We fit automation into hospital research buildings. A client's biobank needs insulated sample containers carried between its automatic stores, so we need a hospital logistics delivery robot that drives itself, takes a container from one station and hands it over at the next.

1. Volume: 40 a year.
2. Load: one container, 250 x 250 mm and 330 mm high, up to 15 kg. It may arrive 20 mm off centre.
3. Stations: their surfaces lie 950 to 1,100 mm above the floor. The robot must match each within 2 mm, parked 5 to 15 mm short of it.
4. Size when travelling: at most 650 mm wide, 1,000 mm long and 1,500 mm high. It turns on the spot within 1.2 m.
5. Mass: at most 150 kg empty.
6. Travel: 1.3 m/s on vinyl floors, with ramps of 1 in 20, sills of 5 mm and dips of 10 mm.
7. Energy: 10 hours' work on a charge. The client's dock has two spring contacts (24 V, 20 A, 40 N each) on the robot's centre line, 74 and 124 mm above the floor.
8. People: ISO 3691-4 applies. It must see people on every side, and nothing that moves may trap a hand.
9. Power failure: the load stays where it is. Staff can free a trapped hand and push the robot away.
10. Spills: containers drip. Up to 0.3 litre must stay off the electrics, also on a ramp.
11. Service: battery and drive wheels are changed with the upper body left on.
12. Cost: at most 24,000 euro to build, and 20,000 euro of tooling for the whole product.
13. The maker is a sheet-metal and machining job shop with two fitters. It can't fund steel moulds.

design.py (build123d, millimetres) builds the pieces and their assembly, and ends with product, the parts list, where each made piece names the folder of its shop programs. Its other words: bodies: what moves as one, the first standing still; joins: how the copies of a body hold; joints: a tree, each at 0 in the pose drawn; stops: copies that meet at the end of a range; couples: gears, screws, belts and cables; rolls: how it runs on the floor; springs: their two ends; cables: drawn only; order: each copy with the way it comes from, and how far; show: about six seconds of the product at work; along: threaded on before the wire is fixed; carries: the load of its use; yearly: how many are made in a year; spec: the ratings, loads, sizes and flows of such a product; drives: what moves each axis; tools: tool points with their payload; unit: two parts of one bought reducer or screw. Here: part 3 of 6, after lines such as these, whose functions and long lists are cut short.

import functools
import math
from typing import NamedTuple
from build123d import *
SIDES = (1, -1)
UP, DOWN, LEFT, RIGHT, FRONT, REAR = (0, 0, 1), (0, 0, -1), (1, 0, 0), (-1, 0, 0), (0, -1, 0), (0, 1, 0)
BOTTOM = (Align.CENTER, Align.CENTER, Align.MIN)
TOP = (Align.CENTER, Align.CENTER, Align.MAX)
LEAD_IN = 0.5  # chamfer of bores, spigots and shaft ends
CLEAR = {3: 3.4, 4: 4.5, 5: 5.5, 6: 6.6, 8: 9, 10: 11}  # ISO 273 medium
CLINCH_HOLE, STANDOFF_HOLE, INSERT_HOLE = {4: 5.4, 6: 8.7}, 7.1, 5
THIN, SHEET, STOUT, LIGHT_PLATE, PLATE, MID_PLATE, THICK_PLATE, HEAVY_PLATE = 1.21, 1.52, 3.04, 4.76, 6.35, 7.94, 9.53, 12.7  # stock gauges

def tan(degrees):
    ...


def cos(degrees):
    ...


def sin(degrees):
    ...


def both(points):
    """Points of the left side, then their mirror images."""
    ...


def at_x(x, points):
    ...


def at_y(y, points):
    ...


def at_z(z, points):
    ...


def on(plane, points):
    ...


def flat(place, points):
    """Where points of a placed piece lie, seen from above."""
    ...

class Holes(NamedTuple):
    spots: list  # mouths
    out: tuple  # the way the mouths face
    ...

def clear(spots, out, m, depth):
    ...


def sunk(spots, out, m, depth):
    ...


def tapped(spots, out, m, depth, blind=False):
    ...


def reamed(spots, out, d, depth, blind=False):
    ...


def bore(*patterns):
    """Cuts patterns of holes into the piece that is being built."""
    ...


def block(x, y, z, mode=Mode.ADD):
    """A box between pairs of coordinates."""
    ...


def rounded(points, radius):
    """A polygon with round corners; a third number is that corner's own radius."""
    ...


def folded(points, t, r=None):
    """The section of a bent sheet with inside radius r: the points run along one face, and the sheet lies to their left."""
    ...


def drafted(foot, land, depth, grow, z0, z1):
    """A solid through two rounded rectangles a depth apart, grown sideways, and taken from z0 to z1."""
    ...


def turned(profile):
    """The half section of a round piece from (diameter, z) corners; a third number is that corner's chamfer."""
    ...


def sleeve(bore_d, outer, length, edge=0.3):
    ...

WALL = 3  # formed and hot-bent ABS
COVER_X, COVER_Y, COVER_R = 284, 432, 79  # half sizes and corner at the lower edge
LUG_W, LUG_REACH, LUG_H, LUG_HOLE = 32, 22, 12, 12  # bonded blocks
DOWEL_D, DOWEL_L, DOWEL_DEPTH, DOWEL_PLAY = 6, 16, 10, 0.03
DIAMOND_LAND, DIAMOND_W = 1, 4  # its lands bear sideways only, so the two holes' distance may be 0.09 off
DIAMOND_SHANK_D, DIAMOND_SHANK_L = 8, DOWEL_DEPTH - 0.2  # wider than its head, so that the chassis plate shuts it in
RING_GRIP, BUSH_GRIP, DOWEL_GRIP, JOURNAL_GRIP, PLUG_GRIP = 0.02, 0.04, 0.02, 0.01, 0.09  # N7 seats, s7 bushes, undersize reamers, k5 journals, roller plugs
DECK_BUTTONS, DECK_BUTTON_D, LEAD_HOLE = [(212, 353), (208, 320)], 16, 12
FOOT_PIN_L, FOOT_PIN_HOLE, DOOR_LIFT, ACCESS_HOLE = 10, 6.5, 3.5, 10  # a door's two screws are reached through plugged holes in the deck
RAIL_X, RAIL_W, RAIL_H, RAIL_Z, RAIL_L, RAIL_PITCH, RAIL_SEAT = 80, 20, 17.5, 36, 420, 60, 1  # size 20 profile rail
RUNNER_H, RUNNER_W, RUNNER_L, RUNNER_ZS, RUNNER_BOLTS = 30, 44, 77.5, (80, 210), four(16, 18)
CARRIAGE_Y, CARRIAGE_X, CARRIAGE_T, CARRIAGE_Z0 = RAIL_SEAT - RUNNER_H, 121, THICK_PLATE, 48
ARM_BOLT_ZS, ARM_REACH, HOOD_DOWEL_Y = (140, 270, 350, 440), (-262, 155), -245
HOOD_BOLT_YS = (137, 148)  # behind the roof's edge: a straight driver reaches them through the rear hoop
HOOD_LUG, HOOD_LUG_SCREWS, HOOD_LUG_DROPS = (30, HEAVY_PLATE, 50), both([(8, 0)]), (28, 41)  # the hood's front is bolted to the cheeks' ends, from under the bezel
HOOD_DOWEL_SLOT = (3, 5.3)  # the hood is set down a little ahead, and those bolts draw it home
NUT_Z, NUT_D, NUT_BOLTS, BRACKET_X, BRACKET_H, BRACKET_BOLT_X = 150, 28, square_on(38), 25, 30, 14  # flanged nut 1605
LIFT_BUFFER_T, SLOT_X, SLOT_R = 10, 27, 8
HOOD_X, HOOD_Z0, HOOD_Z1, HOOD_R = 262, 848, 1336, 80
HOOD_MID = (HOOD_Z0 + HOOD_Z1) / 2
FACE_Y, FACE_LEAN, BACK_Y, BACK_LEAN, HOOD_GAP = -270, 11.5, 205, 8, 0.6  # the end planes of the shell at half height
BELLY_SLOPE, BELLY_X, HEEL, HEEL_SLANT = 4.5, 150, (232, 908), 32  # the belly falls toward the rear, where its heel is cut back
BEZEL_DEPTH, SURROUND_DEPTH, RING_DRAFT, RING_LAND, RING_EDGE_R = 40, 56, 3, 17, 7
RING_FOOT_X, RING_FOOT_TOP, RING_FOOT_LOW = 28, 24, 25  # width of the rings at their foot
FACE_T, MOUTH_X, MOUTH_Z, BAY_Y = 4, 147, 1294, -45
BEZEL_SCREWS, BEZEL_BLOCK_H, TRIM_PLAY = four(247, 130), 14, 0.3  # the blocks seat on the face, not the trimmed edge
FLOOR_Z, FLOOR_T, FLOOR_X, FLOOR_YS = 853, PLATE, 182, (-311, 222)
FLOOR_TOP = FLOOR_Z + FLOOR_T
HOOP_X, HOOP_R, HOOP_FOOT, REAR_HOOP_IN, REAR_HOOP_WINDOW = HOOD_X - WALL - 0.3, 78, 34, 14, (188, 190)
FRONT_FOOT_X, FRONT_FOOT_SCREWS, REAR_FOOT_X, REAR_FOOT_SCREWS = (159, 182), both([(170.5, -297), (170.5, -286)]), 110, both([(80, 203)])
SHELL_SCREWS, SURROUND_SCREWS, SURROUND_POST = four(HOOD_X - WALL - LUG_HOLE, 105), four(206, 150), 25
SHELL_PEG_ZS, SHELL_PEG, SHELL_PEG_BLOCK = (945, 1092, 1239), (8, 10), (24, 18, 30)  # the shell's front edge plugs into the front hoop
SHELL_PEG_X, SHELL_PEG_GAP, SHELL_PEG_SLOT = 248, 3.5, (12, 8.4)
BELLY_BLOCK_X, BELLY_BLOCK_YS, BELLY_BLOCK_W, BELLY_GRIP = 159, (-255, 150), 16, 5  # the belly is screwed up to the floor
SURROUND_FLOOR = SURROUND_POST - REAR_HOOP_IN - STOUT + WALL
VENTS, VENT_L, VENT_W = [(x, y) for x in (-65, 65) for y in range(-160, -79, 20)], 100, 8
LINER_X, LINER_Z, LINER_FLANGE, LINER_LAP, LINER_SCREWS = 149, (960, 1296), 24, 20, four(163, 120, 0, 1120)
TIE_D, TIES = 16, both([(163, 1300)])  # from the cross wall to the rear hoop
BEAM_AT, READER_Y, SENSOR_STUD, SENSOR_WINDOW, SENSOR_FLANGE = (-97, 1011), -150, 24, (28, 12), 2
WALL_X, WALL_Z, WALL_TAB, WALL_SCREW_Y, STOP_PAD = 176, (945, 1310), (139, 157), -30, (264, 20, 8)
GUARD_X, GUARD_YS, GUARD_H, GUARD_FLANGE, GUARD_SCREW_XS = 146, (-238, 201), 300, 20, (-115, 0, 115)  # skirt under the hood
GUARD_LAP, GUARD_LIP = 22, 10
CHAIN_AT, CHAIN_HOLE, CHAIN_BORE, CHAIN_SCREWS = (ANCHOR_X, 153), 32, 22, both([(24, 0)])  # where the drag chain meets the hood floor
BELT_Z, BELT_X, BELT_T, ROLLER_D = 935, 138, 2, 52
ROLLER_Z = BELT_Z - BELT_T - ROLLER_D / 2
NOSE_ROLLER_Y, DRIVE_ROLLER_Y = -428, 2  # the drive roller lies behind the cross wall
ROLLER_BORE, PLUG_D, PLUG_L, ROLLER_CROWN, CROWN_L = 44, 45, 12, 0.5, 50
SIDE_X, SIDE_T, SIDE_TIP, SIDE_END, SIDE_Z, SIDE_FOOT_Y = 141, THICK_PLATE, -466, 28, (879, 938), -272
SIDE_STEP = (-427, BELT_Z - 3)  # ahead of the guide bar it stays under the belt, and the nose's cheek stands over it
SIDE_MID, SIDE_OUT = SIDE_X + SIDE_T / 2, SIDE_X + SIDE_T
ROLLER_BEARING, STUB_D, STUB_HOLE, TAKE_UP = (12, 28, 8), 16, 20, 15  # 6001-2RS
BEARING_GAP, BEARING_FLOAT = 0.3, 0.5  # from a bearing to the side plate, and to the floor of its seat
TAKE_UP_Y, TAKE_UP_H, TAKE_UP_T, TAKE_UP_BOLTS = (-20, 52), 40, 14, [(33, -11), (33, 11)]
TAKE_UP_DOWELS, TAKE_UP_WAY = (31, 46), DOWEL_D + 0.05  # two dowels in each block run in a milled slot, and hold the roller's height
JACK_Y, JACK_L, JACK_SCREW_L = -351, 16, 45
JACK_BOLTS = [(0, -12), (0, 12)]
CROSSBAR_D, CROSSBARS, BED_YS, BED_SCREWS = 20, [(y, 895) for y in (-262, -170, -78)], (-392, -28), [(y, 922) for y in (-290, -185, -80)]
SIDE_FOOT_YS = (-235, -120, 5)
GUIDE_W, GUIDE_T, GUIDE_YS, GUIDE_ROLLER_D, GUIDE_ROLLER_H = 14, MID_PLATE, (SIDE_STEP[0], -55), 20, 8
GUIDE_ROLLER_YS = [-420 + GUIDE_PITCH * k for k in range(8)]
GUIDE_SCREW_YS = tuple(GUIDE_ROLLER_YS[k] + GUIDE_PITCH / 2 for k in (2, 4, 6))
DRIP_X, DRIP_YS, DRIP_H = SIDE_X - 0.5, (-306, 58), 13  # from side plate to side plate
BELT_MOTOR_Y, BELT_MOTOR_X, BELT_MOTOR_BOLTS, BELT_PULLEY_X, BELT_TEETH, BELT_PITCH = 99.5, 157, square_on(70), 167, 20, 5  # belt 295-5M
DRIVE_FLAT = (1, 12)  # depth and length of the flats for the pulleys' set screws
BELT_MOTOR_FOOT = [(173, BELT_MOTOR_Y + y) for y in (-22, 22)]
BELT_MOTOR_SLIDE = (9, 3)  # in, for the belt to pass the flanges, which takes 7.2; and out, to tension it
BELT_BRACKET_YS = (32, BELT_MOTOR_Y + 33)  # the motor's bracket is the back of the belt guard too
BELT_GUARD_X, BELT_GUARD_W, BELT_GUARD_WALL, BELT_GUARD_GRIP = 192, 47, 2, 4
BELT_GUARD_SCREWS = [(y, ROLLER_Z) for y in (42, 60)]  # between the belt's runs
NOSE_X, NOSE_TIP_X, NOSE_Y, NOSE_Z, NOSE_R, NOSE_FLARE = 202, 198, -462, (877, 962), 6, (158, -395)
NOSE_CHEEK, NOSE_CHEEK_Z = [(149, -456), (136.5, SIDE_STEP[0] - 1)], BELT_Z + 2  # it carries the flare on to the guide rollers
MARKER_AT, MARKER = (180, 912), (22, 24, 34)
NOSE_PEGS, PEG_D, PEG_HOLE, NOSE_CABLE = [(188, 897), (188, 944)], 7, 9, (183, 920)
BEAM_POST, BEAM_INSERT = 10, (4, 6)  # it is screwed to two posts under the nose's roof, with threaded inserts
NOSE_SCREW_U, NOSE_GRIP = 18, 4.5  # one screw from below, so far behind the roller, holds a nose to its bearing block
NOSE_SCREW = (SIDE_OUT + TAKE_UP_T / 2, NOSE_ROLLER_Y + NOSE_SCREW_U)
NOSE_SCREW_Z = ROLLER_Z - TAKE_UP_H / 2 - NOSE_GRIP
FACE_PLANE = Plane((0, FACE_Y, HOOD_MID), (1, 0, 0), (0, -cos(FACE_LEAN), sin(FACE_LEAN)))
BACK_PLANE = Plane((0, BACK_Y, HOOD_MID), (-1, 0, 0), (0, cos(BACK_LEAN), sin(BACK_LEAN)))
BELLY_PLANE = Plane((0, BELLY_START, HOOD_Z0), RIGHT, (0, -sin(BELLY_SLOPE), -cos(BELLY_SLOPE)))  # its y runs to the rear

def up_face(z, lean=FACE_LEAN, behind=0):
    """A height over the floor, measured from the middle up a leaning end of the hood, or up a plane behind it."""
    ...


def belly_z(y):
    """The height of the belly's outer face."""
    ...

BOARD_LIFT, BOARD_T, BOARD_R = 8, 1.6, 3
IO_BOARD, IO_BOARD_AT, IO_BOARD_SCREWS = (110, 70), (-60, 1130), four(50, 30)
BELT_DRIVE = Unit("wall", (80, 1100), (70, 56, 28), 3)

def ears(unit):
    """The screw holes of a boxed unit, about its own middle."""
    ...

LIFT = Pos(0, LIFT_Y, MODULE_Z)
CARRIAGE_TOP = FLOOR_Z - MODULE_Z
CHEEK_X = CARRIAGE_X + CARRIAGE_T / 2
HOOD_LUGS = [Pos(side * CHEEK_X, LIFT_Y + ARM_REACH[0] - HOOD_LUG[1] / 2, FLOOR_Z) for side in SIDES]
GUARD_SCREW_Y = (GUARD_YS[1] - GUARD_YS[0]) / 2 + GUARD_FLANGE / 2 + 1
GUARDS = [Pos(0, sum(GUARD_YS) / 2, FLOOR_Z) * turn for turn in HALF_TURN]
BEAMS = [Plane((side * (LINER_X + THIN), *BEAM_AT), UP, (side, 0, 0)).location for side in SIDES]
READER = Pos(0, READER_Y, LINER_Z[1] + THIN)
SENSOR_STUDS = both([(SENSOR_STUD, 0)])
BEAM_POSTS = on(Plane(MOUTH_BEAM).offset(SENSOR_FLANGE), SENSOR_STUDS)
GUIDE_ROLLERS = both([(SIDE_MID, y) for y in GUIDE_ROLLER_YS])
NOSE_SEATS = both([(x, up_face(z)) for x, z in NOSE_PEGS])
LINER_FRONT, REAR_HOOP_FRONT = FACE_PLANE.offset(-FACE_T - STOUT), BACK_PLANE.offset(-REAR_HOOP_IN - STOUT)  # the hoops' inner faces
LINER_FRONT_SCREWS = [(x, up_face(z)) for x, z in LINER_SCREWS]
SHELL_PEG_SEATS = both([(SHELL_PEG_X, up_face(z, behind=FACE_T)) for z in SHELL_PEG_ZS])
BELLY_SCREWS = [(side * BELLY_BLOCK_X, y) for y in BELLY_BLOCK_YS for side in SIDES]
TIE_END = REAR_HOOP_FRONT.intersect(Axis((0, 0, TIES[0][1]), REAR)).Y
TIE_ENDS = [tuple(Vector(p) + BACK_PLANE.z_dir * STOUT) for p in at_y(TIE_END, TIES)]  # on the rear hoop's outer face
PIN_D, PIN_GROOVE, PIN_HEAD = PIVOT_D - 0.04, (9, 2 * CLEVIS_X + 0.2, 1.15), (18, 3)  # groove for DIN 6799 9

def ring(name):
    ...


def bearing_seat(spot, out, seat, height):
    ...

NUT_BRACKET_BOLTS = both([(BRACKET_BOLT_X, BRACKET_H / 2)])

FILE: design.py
def make_lift_buffer():
    with BuildPart() as buffer:
        with BuildSketch():
            RectangleRounded(2 * (SLOT_X - SLOT_R) - 2, 12, 2)
        extrude(amount=LIFT_BUFFER_T)
    return buffer.part


RUNNER_SPOTS = both([(RAIL_X, z) for z in RUNNER_ZS])
CARRIAGE_BOLTS = [(x0 + x, z0 + z) for x0, z0 in RUNNER_SPOTS for x, z in RUNNER_BOLTS]
BRACKET_SPOTS = [(x, NUT_Z + z) for x, z in NUT_BRACKET_BOLTS]
CARRIAGE_HOLES = [clear(at_y(0, CARRIAGE_BOLTS), REAR, 5, CARRIAGE_T), clear(at_y(0, BRACKET_SPOTS), REAR, 6, CARRIAGE_T),
                  *[tapped(at_x(side * CARRIAGE_X, [(-CARRIAGE_T / 2, z) for z in ARM_BOLT_ZS]), (side, 0, 0), 5, 12, True) for side in SIDES]]


def make_carriage_plate():
    with BuildPart() as carriage:
        with BuildSketch(Plane.XZ):
            add(rounded([(-CARRIAGE_X, CARRIAGE_Z0), (CARRIAGE_X, CARRIAGE_Z0), (CARRIAGE_X, CARRIAGE_TOP - 1), (-CARRIAGE_X, CARRIAGE_TOP - 1)], 6))
            for width, low, high in ((96, 70, 135), (96, 195, 245), (190, 270, CARRIAGE_TOP - 28)):
                with Locations((0, (low + high) / 2)):
                    RectangleRounded(width, high - low, 16, mode=Mode.SUBTRACT)
        extrude(amount=CARRIAGE_T)
        bore(*CARRIAGE_HOLES)
    return carriage.part


CHEEK_BOLTS = [(CARRIAGE_Y - CARRIAGE_T / 2, z) for z in ARM_BOLT_ZS]
CHEEK_HOLES = [clear(at_x(CARRIAGE_T / 2, CHEEK_BOLTS), LEFT, 5, CARRIAGE_T), tapped(at_z(CARRIAGE_TOP, [(0, y) for y in HOOD_BOLT_YS]), UP, 5, 12, True),
               reamed([(0, HOOD_DOWEL_Y, CARRIAGE_TOP)], UP, 5 - DOWEL_GRIP, 10, True), tapped(at_y(ARM_REACH[0], [(0, CARRIAGE_TOP - drop) for drop in HOOD_LUG_DROPS]), FRONT, 5, 14, True)]


def make_carriage_cheek():
    """The two cheeks carry the hood's floor."""
    (front, rear), y, top = ARM_REACH, CHEEK_BOLTS[0][0], CARRIAGE_TOP
    with BuildPart() as cheek:
        with BuildSketch(Plane.YZ):
            add(rounded([(y - 16, ARM_BOLT_ZS[0] - 16), (y + 16, ARM_BOLT_ZS[0] - 16), (y + 16, top - 160, 30), (rear, top - 28), (rear, top, 3), (front, top, 3), (front, top - HOOD_LUG[2] - 4)], 8))
            add(rounded([(y - 16, ARM_BOLT_ZS[0] + 35), (y - 16, top - 26), (front + 34, top - 26)], 10), mode=Mode.SUBTRACT)
            add(rounded([(y + 16, top - 128), (rear - 38, top - 26), (y + 16, top - 26)], 10), mode=Mode.SUBTRACT)
        extrude(amount=CARRIAGE_T / 2, both=True)
        bore(*CHEEK_HOLES)
    return cheek.part


HOOD_LUG_BOLTS = at_y(-HOOD_LUG[1] / 2, [(0, -drop) for drop in HOOD_LUG_DROPS])
HOOD_LUG_HOLES = [clear(HOOD_LUG_BOLTS, FRONT, 5, HOOD_LUG[1]), tapped(at_z(0, HOOD_LUG_SCREWS), UP, 5, 15, True)]


def make_hood_lug():
    """It hangs under the hood's floor, and is bolted to a cheek's front end."""
    width, t, height = HOOD_LUG
    with BuildPart() as part:
        with BuildSketch(Plane.XZ):
            add(rounded([(-width / 2, 0, 0), (-width / 2, -height), (width / 2, -height), (width / 2, 0, 0)], 6))
        extrude(amount=t / 2, both=True)
        bore(*HOOD_LUG_HOLES)
    return part.part


# ================================================================ hood
HEEL_PLANE = Plane((0, *HEEL), z_dir=(0, cos(HEEL_SLANT), -sin(HEEL_SLANT)))


def make_hood_shell():
    """One sheet from belly to belly over the top, with its edges square to it."""
    ends = (FACE_PLANE.offset(-HOOD_GAP), BACK_PLANE.offset(-HOOD_GAP), HEEL_PLANE)
    with BuildPart() as body:
        with BuildSketch(Plane.YZ):
            Polygon(*[(y, belly_z(y)) for y in (-COVER_Y, COVER_Y)], (COVER_Y, HOOD_Z1), (-COVER_Y, HOOD_Z1), align=None)
        extrude(amount=HOOD_X, both=True)
        fillet([e for e in body.edges() if abs(e.tangent_at().Y) > 0.9], HOOD_R)
        for end in ends:
            split(bisect_by=end, keep=Keep.BOTTOM)
        block((-BELLY_X, BELLY_X), (-COVER_Y, COVER_Y), (0, HOOD_MID), Mode.SUBTRACT)
    skin = [f for f in body.faces() if abs(f.normal_at().Y) < 0.1 and (abs(f.center().X) > BELLY_X + 1 or f.center().Z > HOOD_MID + 1)]
    with BuildPart() as shell:
        add(Solid.thicken(Shell(skin), -WALL))
        bore(Holes([(x, y, belly_z(y)) for x, y in BELLY_SCREWS], tuple(BELLY_PLANE.z_dir), ACCESS_HOLE, WALL))
    return shell.part

def make_shell_peg():
    """A block that is bonded to the shell's side at y = 0. Its peg enters a slot in the front hoop as the shell slides on."""
    (width, reach, length), (d, proud) = SHELL_PEG_BLOCK, SHELL_PEG
    with BuildPart() as peg:
        with BuildSketch():
            add(rounded([(-width / 2, 0, 0), (width / 2, 0, 0), (width / 2, reach), (-width / 2, reach)], 6))
        extrude(amount=-length)
        with Locations((0, HOOD_X - WALL - SHELL_PEG_X)):
            Cylinder(d / 2, proud, align=BOTTOM)
        chamfer(peg.faces().sort_by(Axis.Z)[-1].edges(), 2)
    return peg.part


def belly_block(y):
    """A wedge that is bonded inside the belly, and screwed up to the floor at z = 0."""
    under = [(u, belly_z(y + u) + WALL / cos(BELLY_SLOPE) - FLOOR_Z) for u in (-LUG_W / 2, LUG_W / 2)]
    with BuildPart() as wedge:
        with BuildSketch(Plane.YZ):
            Polygon(*under, (LUG_W / 2, 0), (-LUG_W / 2, 0), align=None)
        extrude(amount=BELLY_BLOCK_W / 2, both=True)
        bore(Holes([(0, 0, 0)], UP, 4.8, BELLY_GRIP), Holes([(0, 0, -BELLY_GRIP)], UP, ACCESS_HOLE - 1, -under[1][1]))
    return wedge.part


def make_front_belly_block():
    return belly_block(BELLY_BLOCK_YS[0])


def make_rear_belly_block():
    return belly_block(BELLY_BLOCK_YS[1])


def ring_rows(lean, depth):
    """Half width, lower edge, upper edge and corner of an end ring: outside and inside, each at its foot and at its land."""
    half, draft = up_face(HOOD_Z1, lean), depth * tan(RING_DRAFT)
    foot = (HOOD_X, -half, half, HOOD_R)
    land = (HOOD_X - draft, draft - half, half - depth * tan(lean), HOOD_R - draft)
    inner_foot = (HOOD_X - RING_FOOT_X, RING_FOOT_LOW - half, land[2] - RING_FOOT_TOP, HOOD_R - RING_FOOT_X)
    inner_land = (land[0] - RING_LAND, land[1] + RING_LAND, land[2] - RING_LAND, land[3] - RING_LAND)
    return foot, land, inner_foot, inner_land


@functools.cache
def ring_body(lean, depth, inset=0, below=0, floor=None):
    """The bezel or the rear surround as a solid; with a floor, its middle is closed at that height."""
    foot, land, inner_foot, inner_land = ring_rows(lean, depth)
    with BuildPart() as body:
        add(drafted(foot, land, depth, -inset, -below, depth - inset))
        add(drafted(inner_foot, inner_land, depth, inset, -below - 1 if floor is None else floor - inset, depth + 1), mode=Mode.SUBTRACT)
        fillet(body.faces().sort_by(Axis.Z)[-1].edges(), RING_EDGE_R - inset)
        if floor is not None:
            fillet([e for e in body.edges() if abs(e.center().Z - floor + inset) < 0.01], RING_EDGE_R + inset)
    return body.part


def make_bezel():
    with BuildPart() as bezel:
        add(ring_body(FACE_LEAN, BEZEL_DEPTH))
        add(ring_body(FACE_LEAN, BEZEL_DEPTH, WALL, 10), mode=Mode.SUBTRACT)
        split(bisect_by=Plane.XY.offset(TRIM_PLAY), keep=Keep.TOP)
    return bezel.part


def make_bezel_block():
    """A wedge that is bonded into the bezel's channel, with a threaded insert."""
    foot, land, inner_foot, inner_land = ring_rows(FACE_LEAN, BEZEL_DEPTH)
    across = [[a[0] + (b[0] - a[0]) * z / BEZEL_DEPTH + inset - BEZEL_SCREWS[0][0] for z in (0, BEZEL_BLOCK_H)]
              for a, b, inset in ((foot, land, -WALL - 0.1), (inner_foot, inner_land, WALL + 0.1))]
    with BuildPart() as wedge:
        with BuildSketch(Plane.XZ):
            Polygon((across[1][0], 0), (across[0][0], 0), (across[0][1], BEZEL_BLOCK_H), (across[1][1], BEZEL_BLOCK_H), align=None)
        extrude(amount=LUG_W / 2, both=True)
        bore(Holes([(0, 0, 0)], DOWN, INSERT_HOLE, BEZEL_BLOCK_H))
    return wedge.part


SURROUND_HOLES = [Holes(at_z(SURROUND_FLOOR, SURROUND_SCREWS), UP, 5, WALL)]


def make_rear_surround():
    """It closes the hood's rear, and comes off for service."""
    with BuildPart() as cap:
        add(ring_body(BACK_LEAN, SURROUND_DEPTH, floor=SURROUND_FLOOR))
        add(ring_body(BACK_LEAN, SURROUND_DEPTH, WALL, 10, SURROUND_FLOOR), mode=Mode.SUBTRACT)
        with BuildSketch(), Locations(*VENTS):
            SlotOverall(VENT_L, VENT_W)
        extrude(amount=SURROUND_DEPTH, mode=Mode.SUBTRACT)
        bore(*SURROUND_HOLES)
    return cap.part


def conveyor_way(mouth_x, top, low, behind):
    """The opening for the bay and the conveyor in a plate that lies so far behind the face's front."""
    take_up = SIDE_OUT + TAKE_UP_T + 7.5
    edge = [(FRONT_FOOT_X[0], low), (FRONT_FOOT_X[0], ROLLER_Z - 23), (take_up, ROLLER_Z - 23), (take_up, ROLLER_Z + 23), (FRONT_FOOT_X[0], ROLLER_Z + 23),
            (FRONT_FOOT_X[0], NOSE_Z[1] - 2), (mouth_x, NOSE_Z[1] - 2), (mouth_x, top)]
    edge = [(x, up_face(z, behind=behind)) for x, z in edge]
    return rounded(edge + both(edge)[:len(edge) - 1:-1], 2)


MARKER_LEAD = (-NOSE_CABLE[0], up_face(NOSE_CABLE[1]))
FACE_HOLES = [(BEZEL_SCREWS, CLEAR[4]), (NOSE_SEATS, PEG_HOLE), ([MARKER_LEAD], LEAD_HOLE)]


def peg_slots():
    """They hold the shell's sides in, and leave its height to the belly."""
    with BuildSketch() as slots, Locations(*SHELL_PEG_SEATS):
        SlotOverall(*SHELL_PEG_SLOT, rotation=90)
    return slots.sketch


def make_hood_face():
    with BuildPart() as face:
        with BuildSketch():
            RectangleRounded(2 * HOOP_X, 2 * up_face(HOOD_Z1 - WALL - 1.2), HOOP_R)
            add(conveyor_way(MOUTH_X, MOUTH_Z, SIDE_Z[0] - 3, 0), mode=Mode.SUBTRACT)
            add(peg_slots(), mode=Mode.SUBTRACT)
        extrude(amount=-FACE_T)
        bore(*[Holes(at_z(0, spots), UP, d, FACE_T) for spots, d in FACE_HOLES])
    return face.part


def hoop_foot(plane, way):
    """The section of a foot that is bent from a hoop onto the floor. The plane is the hoop's outer face."""
    knee, top = ((plane.origin.Y + (z - plane.origin.Z) * plane.y_dir.Y / plane.y_dir.Z, z) for z in (FLOOR_TOP, FLOOR_TOP + 30))
    return folded([top, knee, (knee[0] + way * HOOP_FOOT, FLOOR_TOP)][::way], STOUT)


def hoop_web(lean, behind):
    with BuildSketch() as web:
        low, high = up_face(HOOD_Z0 + WALL + 1, lean, behind + STOUT), up_face(HOOD_Z1 - WALL - 0.3, lean, behind)
        with Locations((0, (low + high) / 2)):
            RectangleRounded(2 * HOOP_X, high - low, HOOP_R)
        split(bisect_by=Plane.ZX.offset(up_face(FLOOR_TOP + 11, lean, behind)), keep=Keep.TOP)
    return web.sketch


FRONT_HOOP_HOLES = [sunk(on(FACE_PLANE.offset(-FACE_T), LINER_FRONT_SCREWS), tuple(FACE_PLANE.z_dir), 4, STOUT)]


def make_front_hoop():
    outer, opening = FACE_PLANE.offset(-FACE_T), conveyor_way(LINER_X, LINER_Z[1], HOOD_Z0, FACE_T)
    with BuildPart() as hoop:
        with BuildSketch(outer):
            add(hoop_web(FACE_LEAN, FACE_T))
            add(opening, mode=Mode.SUBTRACT)
            add(peg_slots(), mode=Mode.SUBTRACT)
        extrude(amount=-STOUT)
        for x in (FRONT_FOOT_X[0], -FRONT_FOOT_X[1]):
            with BuildSketch(Plane.YZ.offset(x)):
                add(hoop_foot(outer, 1))
            extrude(amount=FRONT_FOOT_X[1] - FRONT_FOOT_X[0])
        with BuildSketch(outer):
            add(opening)
        extrude(amount=-STOUT, mode=Mode.SUBTRACT)
        bore(*[Holes(on(outer, spots), tuple(outer.z_dir), d, STOUT) for spots, d in FACE_HOLES], Holes(at_z(FLOOR_TOP, FRONT_FOOT_SCREWS), DOWN, CLINCH_HOLE[4], STOUT),
             *FRONT_HOOP_HOLES)
    return hoop.part


def make_rear_hoop():
    outer = BACK_PLANE.offset(-REAR_HOOP_IN)
    with BuildPart() as hoop:
        with BuildSketch(outer):
            add(hoop_web(BACK_LEAN, REAR_HOOP_IN))
            with Locations((0, 5)):
                RectangleRounded(2 * REAR_HOOP_WINDOW[0], 2 * REAR_HOOP_WINDOW[1], 40, mode=Mode.SUBTRACT)
            with Locations(*both([(HOOP_X, up_face(z, BACK_LEAN, REAR_HOOP_IN + STOUT / 2)) for z in SHELL_PEG_ZS])):  # the shell's pegs pass here
                RectangleRounded(2 * SHELL_PEG_BLOCK[1] + 4, SHELL_PEG_BLOCK[0] + 4, 6, mode=Mode.SUBTRACT)
        extrude(amount=-STOUT)
        with BuildSketch(Plane.YZ):
            add(hoop_foot(outer, -1))
        extrude(amount=REAR_FOOT_X, both=True)
        bore(Holes(on(outer, SHELL_SCREWS), tuple(outer.z_dir), CLINCH_HOLE[4], STOUT), Holes(on(outer, SURROUND_SCREWS), tuple(outer.z_dir), STANDOFF_HOLE, STOUT),
             clear(TIE_ENDS, tuple(outer.z_dir), 5, STOUT), Holes(at_z(FLOOR_TOP, REAR_FOOT_SCREWS), DOWN, CLINCH_HOLE[4], STOUT))
    return hoop.part


TIE_L = TIE_END - BAY_Y - STOUT
TIE_HOLES = [tapped([(0, 0, 0)], FRONT, 5, 11, True), tapped([(0, TIE_L, 0)], tuple(BACK_PLANE.z_dir), 5, 11, True)]


def make_hood_tie():
    """It holds the rear hoop's top. Its rear end is cut to the hoop's lean."""
    with BuildPart() as tie:
        with BuildSketch(Plane.XZ):
            Circle(TIE_D / 2)
        extrude(amount=-TIE_L - TIE_D)
        split(bisect_by=Plane((0, TIE_L, 0), z_dir=BACK_PLANE.z_dir), keep=Keep.BOTTOM)
        bore(*TIE_HOLES)
    return tie.part


SIDE_FOOT_SCREWS = both([(SIDE_MID, y) for y in SIDE_FOOT_YS])
GUARD_SCREWS = [p for guard in GUARDS for p in flat(guard, [(x, -GUARD_SCREW_Y) for x in GUARD_SCREW_XS])]
HOOD_BOLTS, HOOD_DOWELS = flat(LIFT, both([(CHEEK_X, y) for y in HOOD_BOLT_YS])), flat(LIFT, both([(CHEEK_X, HOOD_DOWEL_Y)]))
HOOD_LUG_SPOTS = [p for lug in HOOD_LUGS for p in flat(lug, HOOD_LUG_SCREWS)]
FLOOR_HOLES = [sunk(at_z(0, FRONT_FOOT_SCREWS + REAR_FOOT_SCREWS + SIDE_FOOT_SCREWS), DOWN, 4, FLOOR_T), sunk(at_z(FLOOR_T, HOOD_LUG_SPOTS), UP, 5, FLOOR_T),
               tapped(at_z(0, GUARD_SCREWS + BELLY_SCREWS + flat(Pos(CHAIN_AT), CHAIN_SCREWS)), DOWN, 4, FLOOR_T),
               clear(at_z(0, HOOD_BOLTS), DOWN, 5, FLOOR_T), Holes(at_z(0, [CHAIN_AT]), DOWN, CHAIN_HOLE, FLOOR_T)]


def make_hood_floor():
    with BuildPart() as floor:
        with BuildSketch():
            with Locations((0, sum(FLOOR_YS) / 2)):
                RectangleRounded(2 * FLOOR_X, FLOOR_YS[1] - FLOOR_YS[0], 5)
            with Locations((0, -155), (0, -35)):
                RectangleRounded(200, 100, 20, mode=Mode.SUBTRACT)
            with Locations(*BELT_MOTOR_FOOT), Locations((0, (BELT_MOTOR_SLIDE[1] - BELT_MOTOR_SLIDE[0]) / 2)):
                SlotCenterToCenter(sum(BELT_MOTOR_SLIDE), CLEAR[4], rotation=90, mode=Mode.SUBTRACT)
            with Locations(*HOOD_DOWELS):
                SlotCenterToCenter(*HOOD_DOWEL_SLOT, rotation=90, mode=Mode.SUBTRACT)
        extrude(amount=FLOOR_T)
        bore(*FLOOR_HOLES)
    return floor.part


GUARD_HALF = (GUARD_YS[1] - GUARD_YS[0]) / 2


def make_guard():
    """An end of the black skirt that rises with the hood and covers the lift. Ends and sides are spot welded in a jig, to a closed box.
    The heads of the hood's front bolts lie in its two slots; one piece serves both ends."""
    x, y, (first, last) = GUARD_X - SHEET, -GUARD_HALF, HOOD_LUG_DROPS
    with BuildPart() as guard:
        with BuildSketch(Plane.XY.offset(-GUARD_H)):
            add(folded([(-x, y + GUARD_LAP), (-x, y), (x, y), (x, y + GUARD_LAP)], SHEET, 2))
        extrude(amount=GUARD_H - 6)
        with BuildSketch(Plane.YZ):
            add(folded([(y - GUARD_FLANGE, -SHEET), (y, -SHEET), (y, -20)], SHEET, 2))
        extrude(amount=GUARD_X - 12, both=True)
        with BuildSketch(Plane.XZ.offset(-y)), Locations(*both([(CHEEK_X, -(first + last) / 2)])):
            SlotCenterToCenter(last - first, ACCESS_HOLE + 1, rotation=90)
        extrude(amount=-SHEET, mode=Mode.SUBTRACT)
        bore(clear(at_z(0, [(x, -GUARD_SCREW_Y) for x in GUARD_SCREW_XS]), UP, 4, SHEET))
    return guard.part


def make_guard_side():
    """A side of that skirt. Its two lips keep it straight."""
    x, lip, top = GUARD_X, GUARD_X - GUARD_LIP, -1
    with BuildPart() as side:
        with BuildSketch(Plane.XZ):
            add(folded([(lip, -GUARD_H), (x, -GUARD_H), (x, top), (lip, top)], SHEET, 2))
        extrude(amount=GUARD_HALF - GUARD_LAP - 2, both=True)
        block((x - SHEET, x), (4 - GUARD_HALF, GUARD_HALF - 4), (6 - GUARD_H, top - 6))
    return side.part


def liner_sheet(section, side, top, sensors):
    """A sheet of the bay, with windows for the sensors. Its flanges join the front hoop and the cross wall into a stiff box."""
    with BuildPart() as sheet:
        with BuildSketch(Plane.XZ.offset(4 - BAY_Y)):
            add(section)
        extrude(amount=-FACE_Y)
        split(bisect_by=LINER_FRONT.offset(-4), keep=Keep.BOTTOM)
        low, high = (up_face(z, behind=FACE_T + STOUT) for z in (LINER_Z[0] + 8, top - 8))
        with BuildSketch(Plane(LINER_FRONT.from_local_coords((0, low, 0)), LEFT, LINER_FRONT.y_dir)):
            add(folded([(side * LINER_X, 10), (side * LINER_X, 0), (side * (LINER_X + LINER_FLANGE), 0)][::side], THIN, 2))
        extrude(amount=high - low)
        with BuildSketch(Plane.XY.offset(LINER_Z[0])):
            add(folded([(side * (LINER_X + LINER_FLANGE), BAY_Y), (side * LINER_X, BAY_Y), (side * LINER_X, BAY_Y - 10)][::side], THIN, 2))
        extrude(amount=top - LINER_Z[0])
        with BuildSketch(*[Plane(place) for place in sensors]):
            SlotOverall(*SENSOR_WINDOW)
            with Locations(*SENSOR_STUDS):
                Circle(1.5)
        extrude(amount=-THIN, mode=Mode.SUBTRACT)
        bore(*[Holes([p for p in spots if p[0] * side > 0], out, CLINCH_HOLE[4], THIN)
               for spots, out in ((at_y(BAY_Y, LINER_SCREWS), REAR), (on(LINER_FRONT, LINER_FRONT_SCREWS), tuple(LINER_FRONT.z_dir)))])
    return sheet.part


def make_liner():
    """The right side and the roof of the bay, with a lap for the left side."""
    (low, high), lap_x = LINER_Z, LINER_X + THIN
    return liner_sheet(folded([(-LINER_X, low), (-LINER_X, high), (lap_x, high), (lap_x, high - LINER_LAP)], THIN, 2), -1, high - 8, [BEAMS[1], READER])


def make_liner_side():
    low, high = LINER_Z
    return liner_sheet(rounded([(LINER_X, low), (LINER_X + THIN, low), (LINER_X + THIN, high - 2), (LINER_X, high - 2)], 0), 1, high - LINER_LAP - 2, BEAMS[:1])


IO_BOARD_SPOTS = [(IO_BOARD_AT[0] + x, IO_BOARD_AT[1] - z) for x, z in IO_BOARD_SCREWS]
BELT_DRIVE_SPOTS = [(BELT_DRIVE.at[0] + x, BELT_DRIVE.at[1] - z) for x, z in ears(BELT_DRIVE)]
WALL_SCREWS = both([(SIDE_MID, WALL_SCREW_Y)])


def make_cross_wall():
    """The pale back of the bay. The hood's electrics hang behind it, on weld bushes."""
    with BuildPart() as wall:
        with BuildSketch(Plane.XZ.offset(-BAY_Y)), Locations((0, sum(WALL_Z) / 2)):
            RectangleRounded(2 * WALL_X, WALL_Z[1] - WALL_Z[0], 6)
        extrude(amount=-STOUT)
        for x in (WALL_TAB[0], -WALL_TAB[1]):
            with BuildSketch(Plane.YZ.offset(x)):
                add(folded([(BAY_Y, WALL_Z[0] + 10), (BAY_Y, SIDE_Z[1]), (WALL_SCREW_Y + 10, SIDE_Z[1])], STOUT))
            extrude(amount=WALL_TAB[1] - WALL_TAB[0])
        bore(clear(at_z(SIDE_Z[1], WALL_SCREWS), DOWN, 4, STOUT), clear(at_y(BAY_Y, LINER_SCREWS), FRONT, 4, STOUT), clear(at_y(BAY_Y, TIES), FRONT, 5, STOUT))
    return wall.part


def make_rear_stop():
    with BuildPart() as pad:
        with BuildSketch():
            RectangleRounded(*STOP_PAD[:2], 2)
        extrude(amount=STOP_PAD[2])
    return pad.part


@functools.cache
def make_left_nose():
    """The cover over the conveyor's nose bearing. Its lip roofs the guide rollers, and the cheek under its flared tip leads the load in between them.
    It plugs into the face, and comes off with one screw when the belt is tensioned."""
    (low, high), root, inner = NOSE_Z, FACE_Y, SIDE_OUT + 1
    with BuildPart() as nose:
        with BuildSketch(Plane.XY.offset(low)):
            add(rounded([(NOSE_FLARE[0], NOSE_Y), (NOSE_TIP_X, NOSE_Y), (NOSE_X, root), (MOUTH_X, root), (MOUTH_X, NOSE_FLARE[1])], 0))
        extrude(amount=high - low)
        fillet([e for e in nose.edges() if e.center().Y < root - 1 and (e.center().X > NOSE_FLARE[0] + 1)], NOSE_R)
        split(bisect_by=FACE_PLANE, keep=Keep.TOP)
        block((0, inner), (NOSE_Y, root), (low, high - WALL), Mode.SUBTRACT)
        with BuildSketch(Plane.XZ.offset(-NOSE_Y - 2 * WALL)):
            add(rounded([(SIDE_X, low + WALL, 0), (NOSE_TIP_X - WALL, low + WALL), (NOSE_TIP_X - WALL, high - WALL), (SIDE_X, high - WALL, 0)], WALL))
        extrude(amount=NOSE_Y - root, mode=Mode.SUBTRACT)
        with BuildSketch(Plane.XY.offset(NOSE_CHEEK_Z)):
            back = NOSE_FLARE[0] + WALL
            add(rounded([(NOSE_FLARE[0], NOSE_Y), (back, NOSE_Y), (back, NOSE_CHEEK[1][1]), (*NOSE_CHEEK[1], 0.5), (*NOSE_CHEEK[0], 10)], 0))
            with Locations(GUIDE_ROLLERS[0]):
                Circle(GUIDE_ROLLER_D / 2 + 1, mode=Mode.SUBTRACT)
        extrude(amount=high - WALL - NOSE_CHEEK_Z)
        with BuildSketch(FACE_PLANE), Locations(*NOSE_SEATS[:2]), Locations((2, 0)):
            RectangleRounded(18, 14, 3)
        extrude(amount=12)
        for x, y, z in on(FACE_PLANE.offset(-(FACE_T + STOUT) / 2), NOSE_SEATS[:2]):
            with Locations(Plane((x, y + 5, z), z_dir=REAR)):
                Cylinder(PEG_D / 2, 14, align=TOP)
            chamfer(nose.edges(Select.LAST).sort_by(Axis.Y)[-1], 1)
        x, y = NOSE_SCREW
        block((inner, x + 8), (y - TAKE_UP, y + TAKE_UP), (low, NOSE_SCREW_Z + NOSE_GRIP))
        for width, top in ((9.6, NOSE_SCREW_Z), (4.8, NOSE_SCREW_Z + NOSE_GRIP)):
            with BuildSketch(Plane.XY.offset(low)), Locations(NOSE_SCREW):
                SlotCenterToCenter(TAKE_UP, width, rotation=90)
            extrude(amount=top - low, mode=Mode.SUBTRACT)
    return nose.part


def make_right_nose():
    """The same, with a pocket and a window for the marker sensor, and two posts for the mouth's light beam."""
    (x, z), (width, depth, height), wall = MARKER_AT, MARKER, NOSE_Y + 2 * WALL
    with BuildPart() as nose:
        mirror(make_left_nose(), Plane.YZ)
        block((-x - width / 2 - 0.3, -x + width / 2 + 0.3), (wall - WALL, wall), (z - height / 2 - 0.3, z + height / 2 + 0.3), Mode.SUBTRACT)
        with BuildSketch(Plane.XZ.offset(-NOSE_Y)), Locations((-x, z)):
            RectangleRounded(width - 7.4, height - 7.4, 2)
        extrude(amount=-WALL, mode=Mode.SUBTRACT)
        for x, y, z in BEAM_POSTS:
            block((WALL - NOSE_TIP_X, x), (y - BEAM_POST / 2, y + BEAM_POST / 2), (z - BEAM_POST / 2, NOSE_Z[1] - WALL))
        bore(Holes(BEAM_POSTS, LEFT, BEAM_INSERT[0], BEAM_INSERT[1] + 2))
    return nose.part


# ================================================================ conveyor
TAKE_UP_SPOTS = [(y + way * u, ROLLER_Z + v) for y, way in ((NOSE_ROLLER_Y, 1), (DRIVE_ROLLER_Y, -1)) for u, v in TAKE_UP_BOLTS]
SIDE_HOLES = [tapped(at_x(SIDE_T / 2, TAKE_UP_SPOTS + [(JACK_Y, ROLLER_Z + v) for _, v in JACK_BOLTS]), LEFT, 5, SIDE_T), clear(at_x(SIDE_T / 2, CROSSBARS), LEFT, 6, SIDE_T),
              clear(at_x(SIDE_T / 2, BED_SCREWS), LEFT, 4, SIDE_T), tapped(at_z(FLOOR_TOP, [(0, y) for y in SIDE_FOOT_YS]), DOWN, 4, 11, True),
              tapped(at_z(SIDE_Z[1], [(0, y) for y in GUIDE_SCREW_YS + (WALL_SCREW_Y,)]), UP, 4, 9, True)]


# The slots for the blocks' dowels: the nose roller's leave room to tension the belt, and the drive roller's take its pull.
SIDE_WAYS = [(NOSE_ROLLER_Y + TAKE_UP_DOWELS[0] - TAKE_UP / 2, NOSE_ROLLER_Y + TAKE_UP_DOWELS[1] + TAKE_UP / 2), tuple(DRIVE_ROLLER_Y - u for u in TAKE_UP_DOWELS[::-1])]


def side_plate_blank():
    (low, high), (step_y, step_z) = SIDE_Z, SIDE_STEP
    with BuildPart() as blank:
        with BuildSketch(Plane.YZ):
            add(rounded([(SIDE_TIP, low, 26), (SIDE_FOOT_Y - 14, low), (SIDE_FOOT_Y, FLOOR_TOP), (SIDE_END, FLOOR_TOP), (SIDE_END, high), (step_y, high, 2), (step_y, step_z, 2),
                         (SIDE_TIP, step_z, 22)], 4))
            with Locations((NOSE_ROLLER_Y, ROLLER_Z)):
                SlotCenterToCenter(TAKE_UP, STUB_HOLE, mode=Mode.SUBTRACT)
            with Locations((DRIVE_ROLLER_Y, ROLLER_Z)):
                Circle(STUB_HOLE / 2, mode=Mode.SUBTRACT)
        extrude(amount=SIDE_T / 2, both=True)
    return blank.part


def make_side_plate():
    with BuildPart() as side:
        add(side_plate_blank())
        with BuildSketch(Plane.YZ):
            for first, last in SIDE_WAYS:
                with Locations(((first + last) / 2, ROLLER_Z)):
                    SlotCenterToCenter(last - first, TAKE_UP_WAY)
        extrude(amount=SIDE_T / 2, both=True, mode=Mode.SUBTRACT)
        bore(*SIDE_HOLES)
    return side.part


CROSSBAR_HOLES = [tapped([(0, 0, side * SIDE_X)], (0, 0, side), 6, 14, True) for side in SIDES]


def make_crossbar():
    with BuildPart() as bar:
        Cylinder(CROSSBAR_D / 2, 2 * SIDE_X)
        bore(*CROSSBAR_HOLES)
    return bar.part


def make_slider_bed():
    top = BELT_Z - BELT_T - 0.3
    with BuildPart() as bed:
        with BuildSketch(Plane.XZ.offset(-BED_YS[1])):
            add(folded([(SIDE_X, top - 22), (SIDE_X, top), (-SIDE_X, top), (-SIDE_X, top - 22)], SHEET, 2))
        extrude(amount=BED_YS[1] - BED_YS[0])
        bore(*[Holes(at_x(side * SIDE_X, BED_SCREWS), (side, 0, 0), CLINCH_HOLE[4], SHEET) for side in SIDES])
    return bed.part


def make_drip_tray():
    """It keeps the container's condensate off the lift. It is bonded down, so that no hole passes through it, and its rim is sealed to the side plates.
    Its rear end stands out behind the belt, where it is rinsed and emptied with the rear surround off."""
    (front, rear), bend = DRIP_YS, 2 + THIN + 1
    with BuildPart() as pan:
        with BuildSketch(Plane.XZ.offset(bend - rear)):
            add(folded([(-DRIP_X, DRIP_H), (-DRIP_X, 0), (DRIP_X, 0), (DRIP_X, DRIP_H)], THIN, 2))
        extrude(amount=rear - front - 2 * bend)
        with BuildSketch(Plane.YZ):
            add(folded([(front, DRIP_H), (front, 0), (rear, 0), (rear, DRIP_H)], THIN, 2))
        extrude(amount=DRIP_X - bend, both=True)  # its four corners, drawn open, are filled with sealant
    return pan.part


def make_roller():
    """A tube whose ends taper, so that the belt tracks."""
    end = [(ROLLER_D, BELT_X - CROWN_L), (ROLLER_D - ROLLER_CROWN, BELT_X), (PLUG_D, BELT_X, LEAD_IN), (PLUG_D, BELT_X - PLUG_L), (ROLLER_BORE, BELT_X - PLUG_L)]
    with BuildPart() as roller:
        revolve(turned(end + [(d, -z, *rest) for d, z, *rest in reversed(end)]), Axis.Z)
    return roller.part


JOURNAL_END, DRIVE_END = SIDE_OUT + ROLLER_BEARING[2] + 1, BELT_PULLEY_X + 20


def stub_profile(end):
    """A plug for the roller's end, with a shoulder and a journal for the bearing. z counts from the roller's end."""
    plug, d, shoulder = PLUG_D + PLUG_GRIP, ROLLER_BEARING[0] + JOURNAL_GRIP, SIDE_OUT + BEARING_GAP - BELT_X
    slip = ROLLER_BEARING[0] - 0.02  # past the bearing, for the pulley
    tip = [(d, JOURNAL_END - BELT_X), (slip, JOURNAL_END - BELT_X + 1), (slip, end - BELT_X, LEAD_IN)] if end > JOURNAL_END else [(d, end - BELT_X, LEAD_IN)]
    return [(0, -PLUG_L), (plug, -PLUG_L, 1), (plug, 0, LEAD_IN), (STUB_D, 0), (STUB_D, shoulder), (d, shoulder), *tip, (0, end - BELT_X)]


def make_roller_stub():
    with BuildPart() as stub:
        revolve(turned(stub_profile(JOURNAL_END)), Axis.Z)
    return stub.part


def make_drive_stub():
    with BuildPart() as stub:
        revolve(turned(stub_profile(DRIVE_END)), Axis.Z)
        block((ROLLER_BEARING[0] / 2 - DRIVE_FLAT[0], STUB_D), (-STUB_D, STUB_D), (DRIVE_END - BELT_X - DRIVE_FLAT[1], DRIVE_END - BELT_X), Mode.SUBTRACT)
    return stub.part


TAKE_UP_SEAT, TAKE_UP_SLOT = (ROLLER_BEARING[1], BEARING_GAP + ROLLER_BEARING[2] + BEARING_FLOAT, 24), 6
TAKE_UP_HOLES = [tapped([(NOSE_SCREW_U, side * TAKE_UP_H / 2, TAKE_UP_T / 2)], (0, side, 0), 4, 9, True) for side in SIDES]  # in both edges: one piece serves left and right

TAKE_UP_DOWEL_HOLES = reamed([(u, 0, 0) for u in TAKE_UP_DOWELS], DOWN, DOWEL_D - DOWEL_GRIP, DOWEL_DEPTH, True)


def take_up_outline():
    return rounded([(TAKE_UP_Y[0], -TAKE_UP_H / 2, 12), (TAKE_UP_Y[1], -TAKE_UP_H / 2), (TAKE_UP_Y[1], TAKE_UP_H / 2), (TAKE_UP_Y[0], TAKE_UP_H / 2, 12)], 3)


def make_bearing_block():
    with BuildPart() as take_up:
        with BuildSketch():
            add(take_up_outline())
            with Locations(*TAKE_UP_BOLTS):
                SlotCenterToCenter(TAKE_UP, TAKE_UP_SLOT, mode=Mode.SUBTRACT)
        extrude(amount=TAKE_UP_T)
        bore(*bearing_seat((0, 0, 0), DOWN, TAKE_UP_SEAT, TAKE_UP_T), *TAKE_UP_HOLES, TAKE_UP_DOWEL_HOLES)
    return take_up.part


JACK_HOLES = [clear(at_z(HEAVY_PLATE, JACK_BOLTS), UP, 5, HEAVY_PLATE), tapped([(JACK_L / 2, 0, HEAVY_PLATE / 2)], LEFT, 5, JACK_L)]


def make_jack_block():
    with BuildPart() as jack:
        with BuildSketch():
            RectangleRounded(JACK_L, TAKE_UP_H, 3)
        extrude(amount=HEAVY_PLATE)
        bore(*JACK_HOLES)
    return jack.part


GUIDE_SCREWS = [(0, y) for y in GUIDE_SCREW_YS]
GUIDE_HOLES = [sunk(at_z(GUIDE_T, GUIDE_SCREWS), UP, 4, GUIDE_T), tapped(at_z(GUIDE_T, [(0, y) for y in GUIDE_ROLLER_YS]), UP, 4, GUIDE_T)]


def make_guide_bar():
    with BuildPart() as bar:
        with BuildSketch(), Locations((0, sum(GUIDE_YS) / 2)):
            RectangleRounded(GUIDE_W, GUIDE_YS[1] - GUIDE_YS[0], 3)
        extrude(amount=GUIDE_T)
        bore(*GUIDE_HOLES)
    return bar.part


def make_guide_roller():
    return ring("guide roller")

def make_belt_motor_bracket():
    x, bolts, (front, rear) = BELT_MOTOR_X, [(BELT_MOTOR_Y + y, ROLLER_Z + z) for y, z in BELT_MOTOR_BOLTS], BELT_BRACKET_YS
    with BuildPart() as bracket:
        with BuildSketch(Plane.XZ.offset(-rear)):
            add(folded([(x, ROLLER_Z + 33), (x, FLOOR_TOP), (FLOOR_X, FLOOR_TOP)], STOUT))
        extrude(amount=rear - front)
        fillet(bracket.edges().filter_by(Axis.X).group_by(Axis.Z)[-1], 5)
        bore(clear(at_x(x, bolts), RIGHT, 4, STOUT), Holes([(x, BELT_MOTOR_Y, ROLLER_Z)], RIGHT, 24.4, STOUT), Holes(at_z(FLOOR_TOP, BELT_MOTOR_FOOT), DOWN, CLINCH_HOLE[4], STOUT),
             Holes(at_x(x, BELT_GUARD_SCREWS), RIGHT, CLINCH_HOLE[4], STOUT))
    return bracket.part


BELT_GUARD_SEAT = BELT_MOTOR_X + STOUT


def make_belt_guard():
    """A cup over both pulleys and the toothed belt. It sits on the motor's bracket, and a fork round the roller's bearing block closes it against the side plate."""
    front, depth = DRIVE_ROLLER_Y - BELT_MOTOR_SLIDE[1] / 2, BELT_GUARD_X - BELT_GUARD_SEAT
    step, block_end = SIDE_OUT + TAKE_UP_T + 0.5, DRIVE_ROLLER_Y - TAKE_UP_Y[0] + 4
    outside, inside = ((ROLLER_Z - half, ROLLER_Z + half) for half in (BELT_GUARD_W / 2, BELT_GUARD_W / 2 - BELT_GUARD_WALL))
    with BuildPart() as cup:
        for inset, mode in ((0, Mode.ADD), (BELT_GUARD_WALL, Mode.SUBTRACT)):
            with BuildSketch(Plane.YZ.offset(BELT_GUARD_SEAT)), Locations(((front + BELT_MOTOR_Y) / 2, ROLLER_Z)):
                SlotCenterToCenter(BELT_MOTOR_Y - front, BELT_GUARD_W - 2 * inset)
            extrude(amount=depth - inset, mode=mode)
        fillet(cup.faces().sort_by(Axis.X)[-1].edges(), BELT_GUARD_WALL)
        block((SIDE_OUT, step), (-BELT_GUARD_W, block_end), (FLOOR_TOP, NOSE_Z[1]), Mode.SUBTRACT)
        block((SIDE_OUT + 0.5, step), (DRIVE_ROLLER_Y, BELT_BRACKET_YS[0] - 1), outside)
        block((SIDE_OUT, step), (DRIVE_ROLLER_Y, block_end), inside, Mode.SUBTRACT)
        with BuildSketch(Plane.YZ.offset(BELT_GUARD_SEAT)), Locations(*BELT_GUARD_SCREWS):
            Circle(4.25 + BELT_GUARD_WALL)
        extrude(amount=depth)
        bore(*[Holes(at_x(BELT_GUARD_X, BELT_GUARD_SCREWS), LEFT, d, deep) for d, deep in ((4.8, depth), (8.5, depth - BELT_GUARD_GRIP))])
        bore(Holes(at_x(BELT_GUARD_SEAT, [(BELT_MOTOR_Y + y, ROLLER_Z + z) for y, z in BELT_MOTOR_BOLTS]), RIGHT, 9, 3))  # over the heads of the motor's screws
    return cup.part


# ================================================================ standard parts
KEY = {3: 2.5, 4: 3, 5: 4, 6: 5, 8: 6, 10: 8}


@functools.cache
def screw(standard, m, length):
    """A socket screw: ISO 4762 cap, ISO 7380 button or ISO 10642 countersunk."""
    tip = [(0, -length), (m, -length, 0.12 * m)]
    if standard == 4762:
        head = {3: 5.5, 4: 7, 5: 8.5, 6: 10, 8: 13, 10: 16}[m]
        top, key, profile = m, KEY[m], [(m, 0), (head, 0), (head, m, 0.1 * m), (0, m)]
    elif standard == 7380:
        head = {3: 5.7, 4: 7.6, 5: 9.5, 6: 10.5, 8: 14}[m]
        top, key, profile = 0.55 * m, 0.62 * m, [(m, 0), (head, 0), (head, 0.08 * m), (0.82 * head, 0.36 * m), (0.85 * m, 0.55 * m), (0, 0.55 * m)]
    else:
        top, key, profile = 0, 0.62 * m, [(m, -0.62 * m), (2.24 * m - 0.05, 0), (0, 0)]
    with BuildPart() as part:
        revolve(turned(tip + profile), Axis.Z)
        with BuildSketch(Plane.XY.offset(top)):
            RegularPolygon(key / 2, 6, major_radius=False)
        extrude(amount=-0.45 * m, mode=Mode.SUBTRACT)
    return part.part


def cap(m, length):
    return screw(4762, m, length)


def button(m, length):
    return screw(7380, m, length)


def countersunk(m, length):
    return screw(10642, m, length)


def hex_screw(m, length, flats, head):
    """ISO 4017, threaded up to its head."""
    with BuildPart() as part:
        revolve(turned([(0, -length), (m, -length, 0.12 * m), (m, 0), (0, 0)]), Axis.Z)
        with BuildSketch():
            RegularPolygon(flats / 2, 6, major_radius=False)
        extrude(amount=head)
    return part.part


def round_part(*profile):
    """A bought part of one round section."""
    with BuildPart() as part:
        revolve(turned(list(profile)), Axis.Z)
    return part.part


def tube(bore_d, outer, z0, z1):
    return round_part((bore_d, z0), (outer, z0), (outer, z1), (bore_d, z1))


def nut(m, flats, height):
    with BuildPart() as part:
        with BuildSketch():
            RegularPolygon(flats / 2, 6, major_radius=False)
            Circle(m / 2, mode=Mode.SUBTRACT)
        extrude(amount=height)
    return part.part


def lock_nut(m, flats, height, overall):
    """ISO 10511, with its nylon ring on top."""
    with BuildPart() as part:
        add(nut(m, flats, height))
        revolve(turned([(m, height), (0.94 * flats, height), (0.8 * flats, overall), (m, overall)]), Axis.Z)
    return part.part


WASHER = {4: (4.3, 9, 0.8), 5: (5.3, 10, 1)}  # ISO 7089


def washer(m):
    bore_d, outer, t = WASHER[m]
    return tube(bore_d, outer, 0, t)


def over_washers(places, m):
    return shifted(places, 0, 0, WASHER[m][2])


def with_flat(shaft, d, zs):
    """The shaft with a flat for a set screw, toward +x between two heights."""
    with BuildPart() as part:
        add(shaft)
        block((d / 2 - DRIVE_FLAT[0], d), (-d, d), zs, Mode.SUBTRACT)
    return part.part


def clinch_nut(m):
    body, height = {4: (7.9, 2), 6: (11, 4)}[m]
    return round_part((m, -0.9), (CLINCH_HOLE[m], -0.9), (CLINCH_HOLE[m], 0), (body, 0), (body, height), (m, height))


def weld_bush(m, d):
    return round_part((0, 0), (d, 0), (d, BOARD_LIFT), (m, BOARD_LIFT), (m, 2), (0, 2))


def hex_spacer(m, height, stud):
    """Male below, female above; it stands on z = 0."""
    with BuildPart() as part:
        with BuildSketch():
            RegularPolygon((m + 3) / 2, 6, major_radius=False)
        extrude(amount=height)
        Cylinder(m / 2, stud, align=TOP)
        bore(Holes([(0, 0, height)], UP, m, min(height - 1, 10)))
    return part.part


def spacer_threads(m, height, stud):
    return [thread(m, 0, -stud, True), thread(m, height, height - min(height - 1, 10))]


def bearing_rings(bore_d, outer, width):
    between = bore_d + 0.32 * (outer - bore_d)
    return round_part(*sleeve(bore_d, between, width)), round_part(*sleeve(between + 0.6, outer, width))


def parallel_key(width, length):
    with BuildPart() as key:
        with BuildSketch(Plane.YZ):
            SlotOverall(length - 0.1, width, rotation=90)
        extrude(amount=width)
    return key.part


def dowel(d, length):
    """ISO 2338."""
    return round_part((0, 0), (d, 0, 0.1 * d), (d, length, 0.1 * d), (0, length))


def diamond_pin():
    """A stepped pin whose head is relieved to two lands, which face along x."""
    with BuildPart() as pin:
        revolve(turned([(0, 0), (DIAMOND_SHANK_D, 0, LEAD_IN), (DIAMOND_SHANK_D, DIAMOND_SHANK_L), (DOWEL_D, DIAMOND_SHANK_L), (DOWEL_D, DOWEL_L, LEAD_IN), (0, DOWEL_L)]), Axis.Z)
        with BuildSketch(Plane.XY.offset(DOWEL_DEPTH)):
            Circle(DOWEL_D)
            x, y = DOWEL_D / 2, DIAMOND_LAND / 2
            Polygon((x, -y), (x, y), (0, DIAMOND_W / 2), (-x, y), (-x, -y), (0, -DIAMOND_W / 2), align=None, mode=Mode.SUBTRACT)
        extrude(amount=DOWEL_L - DOWEL_DEPTH, mode=Mode.SUBTRACT)
    return pin.part


def e_clip():
    with BuildPart() as clip:
        with BuildSketch():
            Circle(9.25)
            Circle(PIN_GROOVE[0] / 2, mode=Mode.SUBTRACT)
            with Locations((9, 0)):
                Rectangle(18, 7.6, mode=Mode.SUBTRACT)
        extrude(amount=1.1)
    return clip.part


def pitch_d(teeth, pitch):
    return teeth * pitch / math.pi


def pulley(teeth, pitch, bore_d, width, hub, hub_d, m):
    """A flanged HTD pulley: teeth from z = 0 to the width, then a hub with a set screw along x."""
    tips = pitch_d(teeth, pitch) - pitch * 0.25
    with BuildPart() as wheel:
        with BuildSketch():
            Circle(tips / 2)
            with PolarLocations(tips / 2 - pitch * 0.1, teeth):
                Circle(pitch * 0.3, mode=Mode.SUBTRACT)
        extrude(amount=width)
        with Locations((0, 0, -0.5), (0, 0, width + 0.5)):
            Cylinder(tips / 2 + 2.5, 1)
        Cylinder(hub_d / 2, width + hub, align=BOTTOM)
        Cylinder(bore_d / 2, 100, mode=Mode.SUBTRACT)
        bore(pulley_hole(width, hub, hub_d, bore_d, m), Holes([(0, 0, width + (hub + 1) / 2)], RIGHT, m, bore_d))
    return wheel.part


def pulley_hole(width, hub, hub_d, bore_d, m):
    return tapped([(hub_d / 2, 0, width + (hub + 1) / 2)], LEFT, m, (hub_d - bore_d) / 2)


def endless_belt(first_d, second_d, centres, t, width):
    """A belt round two wheels, at the origin and along x, from z = 0 to its width."""
    with BuildPart() as belt:
        for grow, mode in ((t, Mode.ADD), (0, Mode.SUBTRACT)):
            a, b = first_d / 2 + grow, second_d / 2 + grow
            c = (a - b) / centres
            s = math.sqrt(1 - c * c)
            with BuildSketch():
                with BuildLine():
                    ThreePointArc((a * c, a * s), (-a, 0), (a * c, -a * s))
                    Line((a * c, -a * s), (centres + b * c, -b * s))
                    ThreePointArc((centres + b * c, -b * s), (centres + b, 0), (centres + b * c, b * s))
                    Line((centres + b * c, b * s), (a * c, a * s))
                make_face()
            extrude(amount=width, dir=UP, mode=mode)
    return belt.part


def socket(x, y, z, size=(9, 8)):
    """A keyed socket with its plug, standing on the piece that is being built."""
    block((x - size[0] / 2, x + size[0] / 2), (y - size[1] / 2, y + size[1] / 2), (z, z + PLUG_H))
    block((x - 1.5, x + 1.5), (y, y + size[1] / 2 + 1.2), (z, z + PLUG_H - 2))


PLUG_H, EAR_T = 8, 3
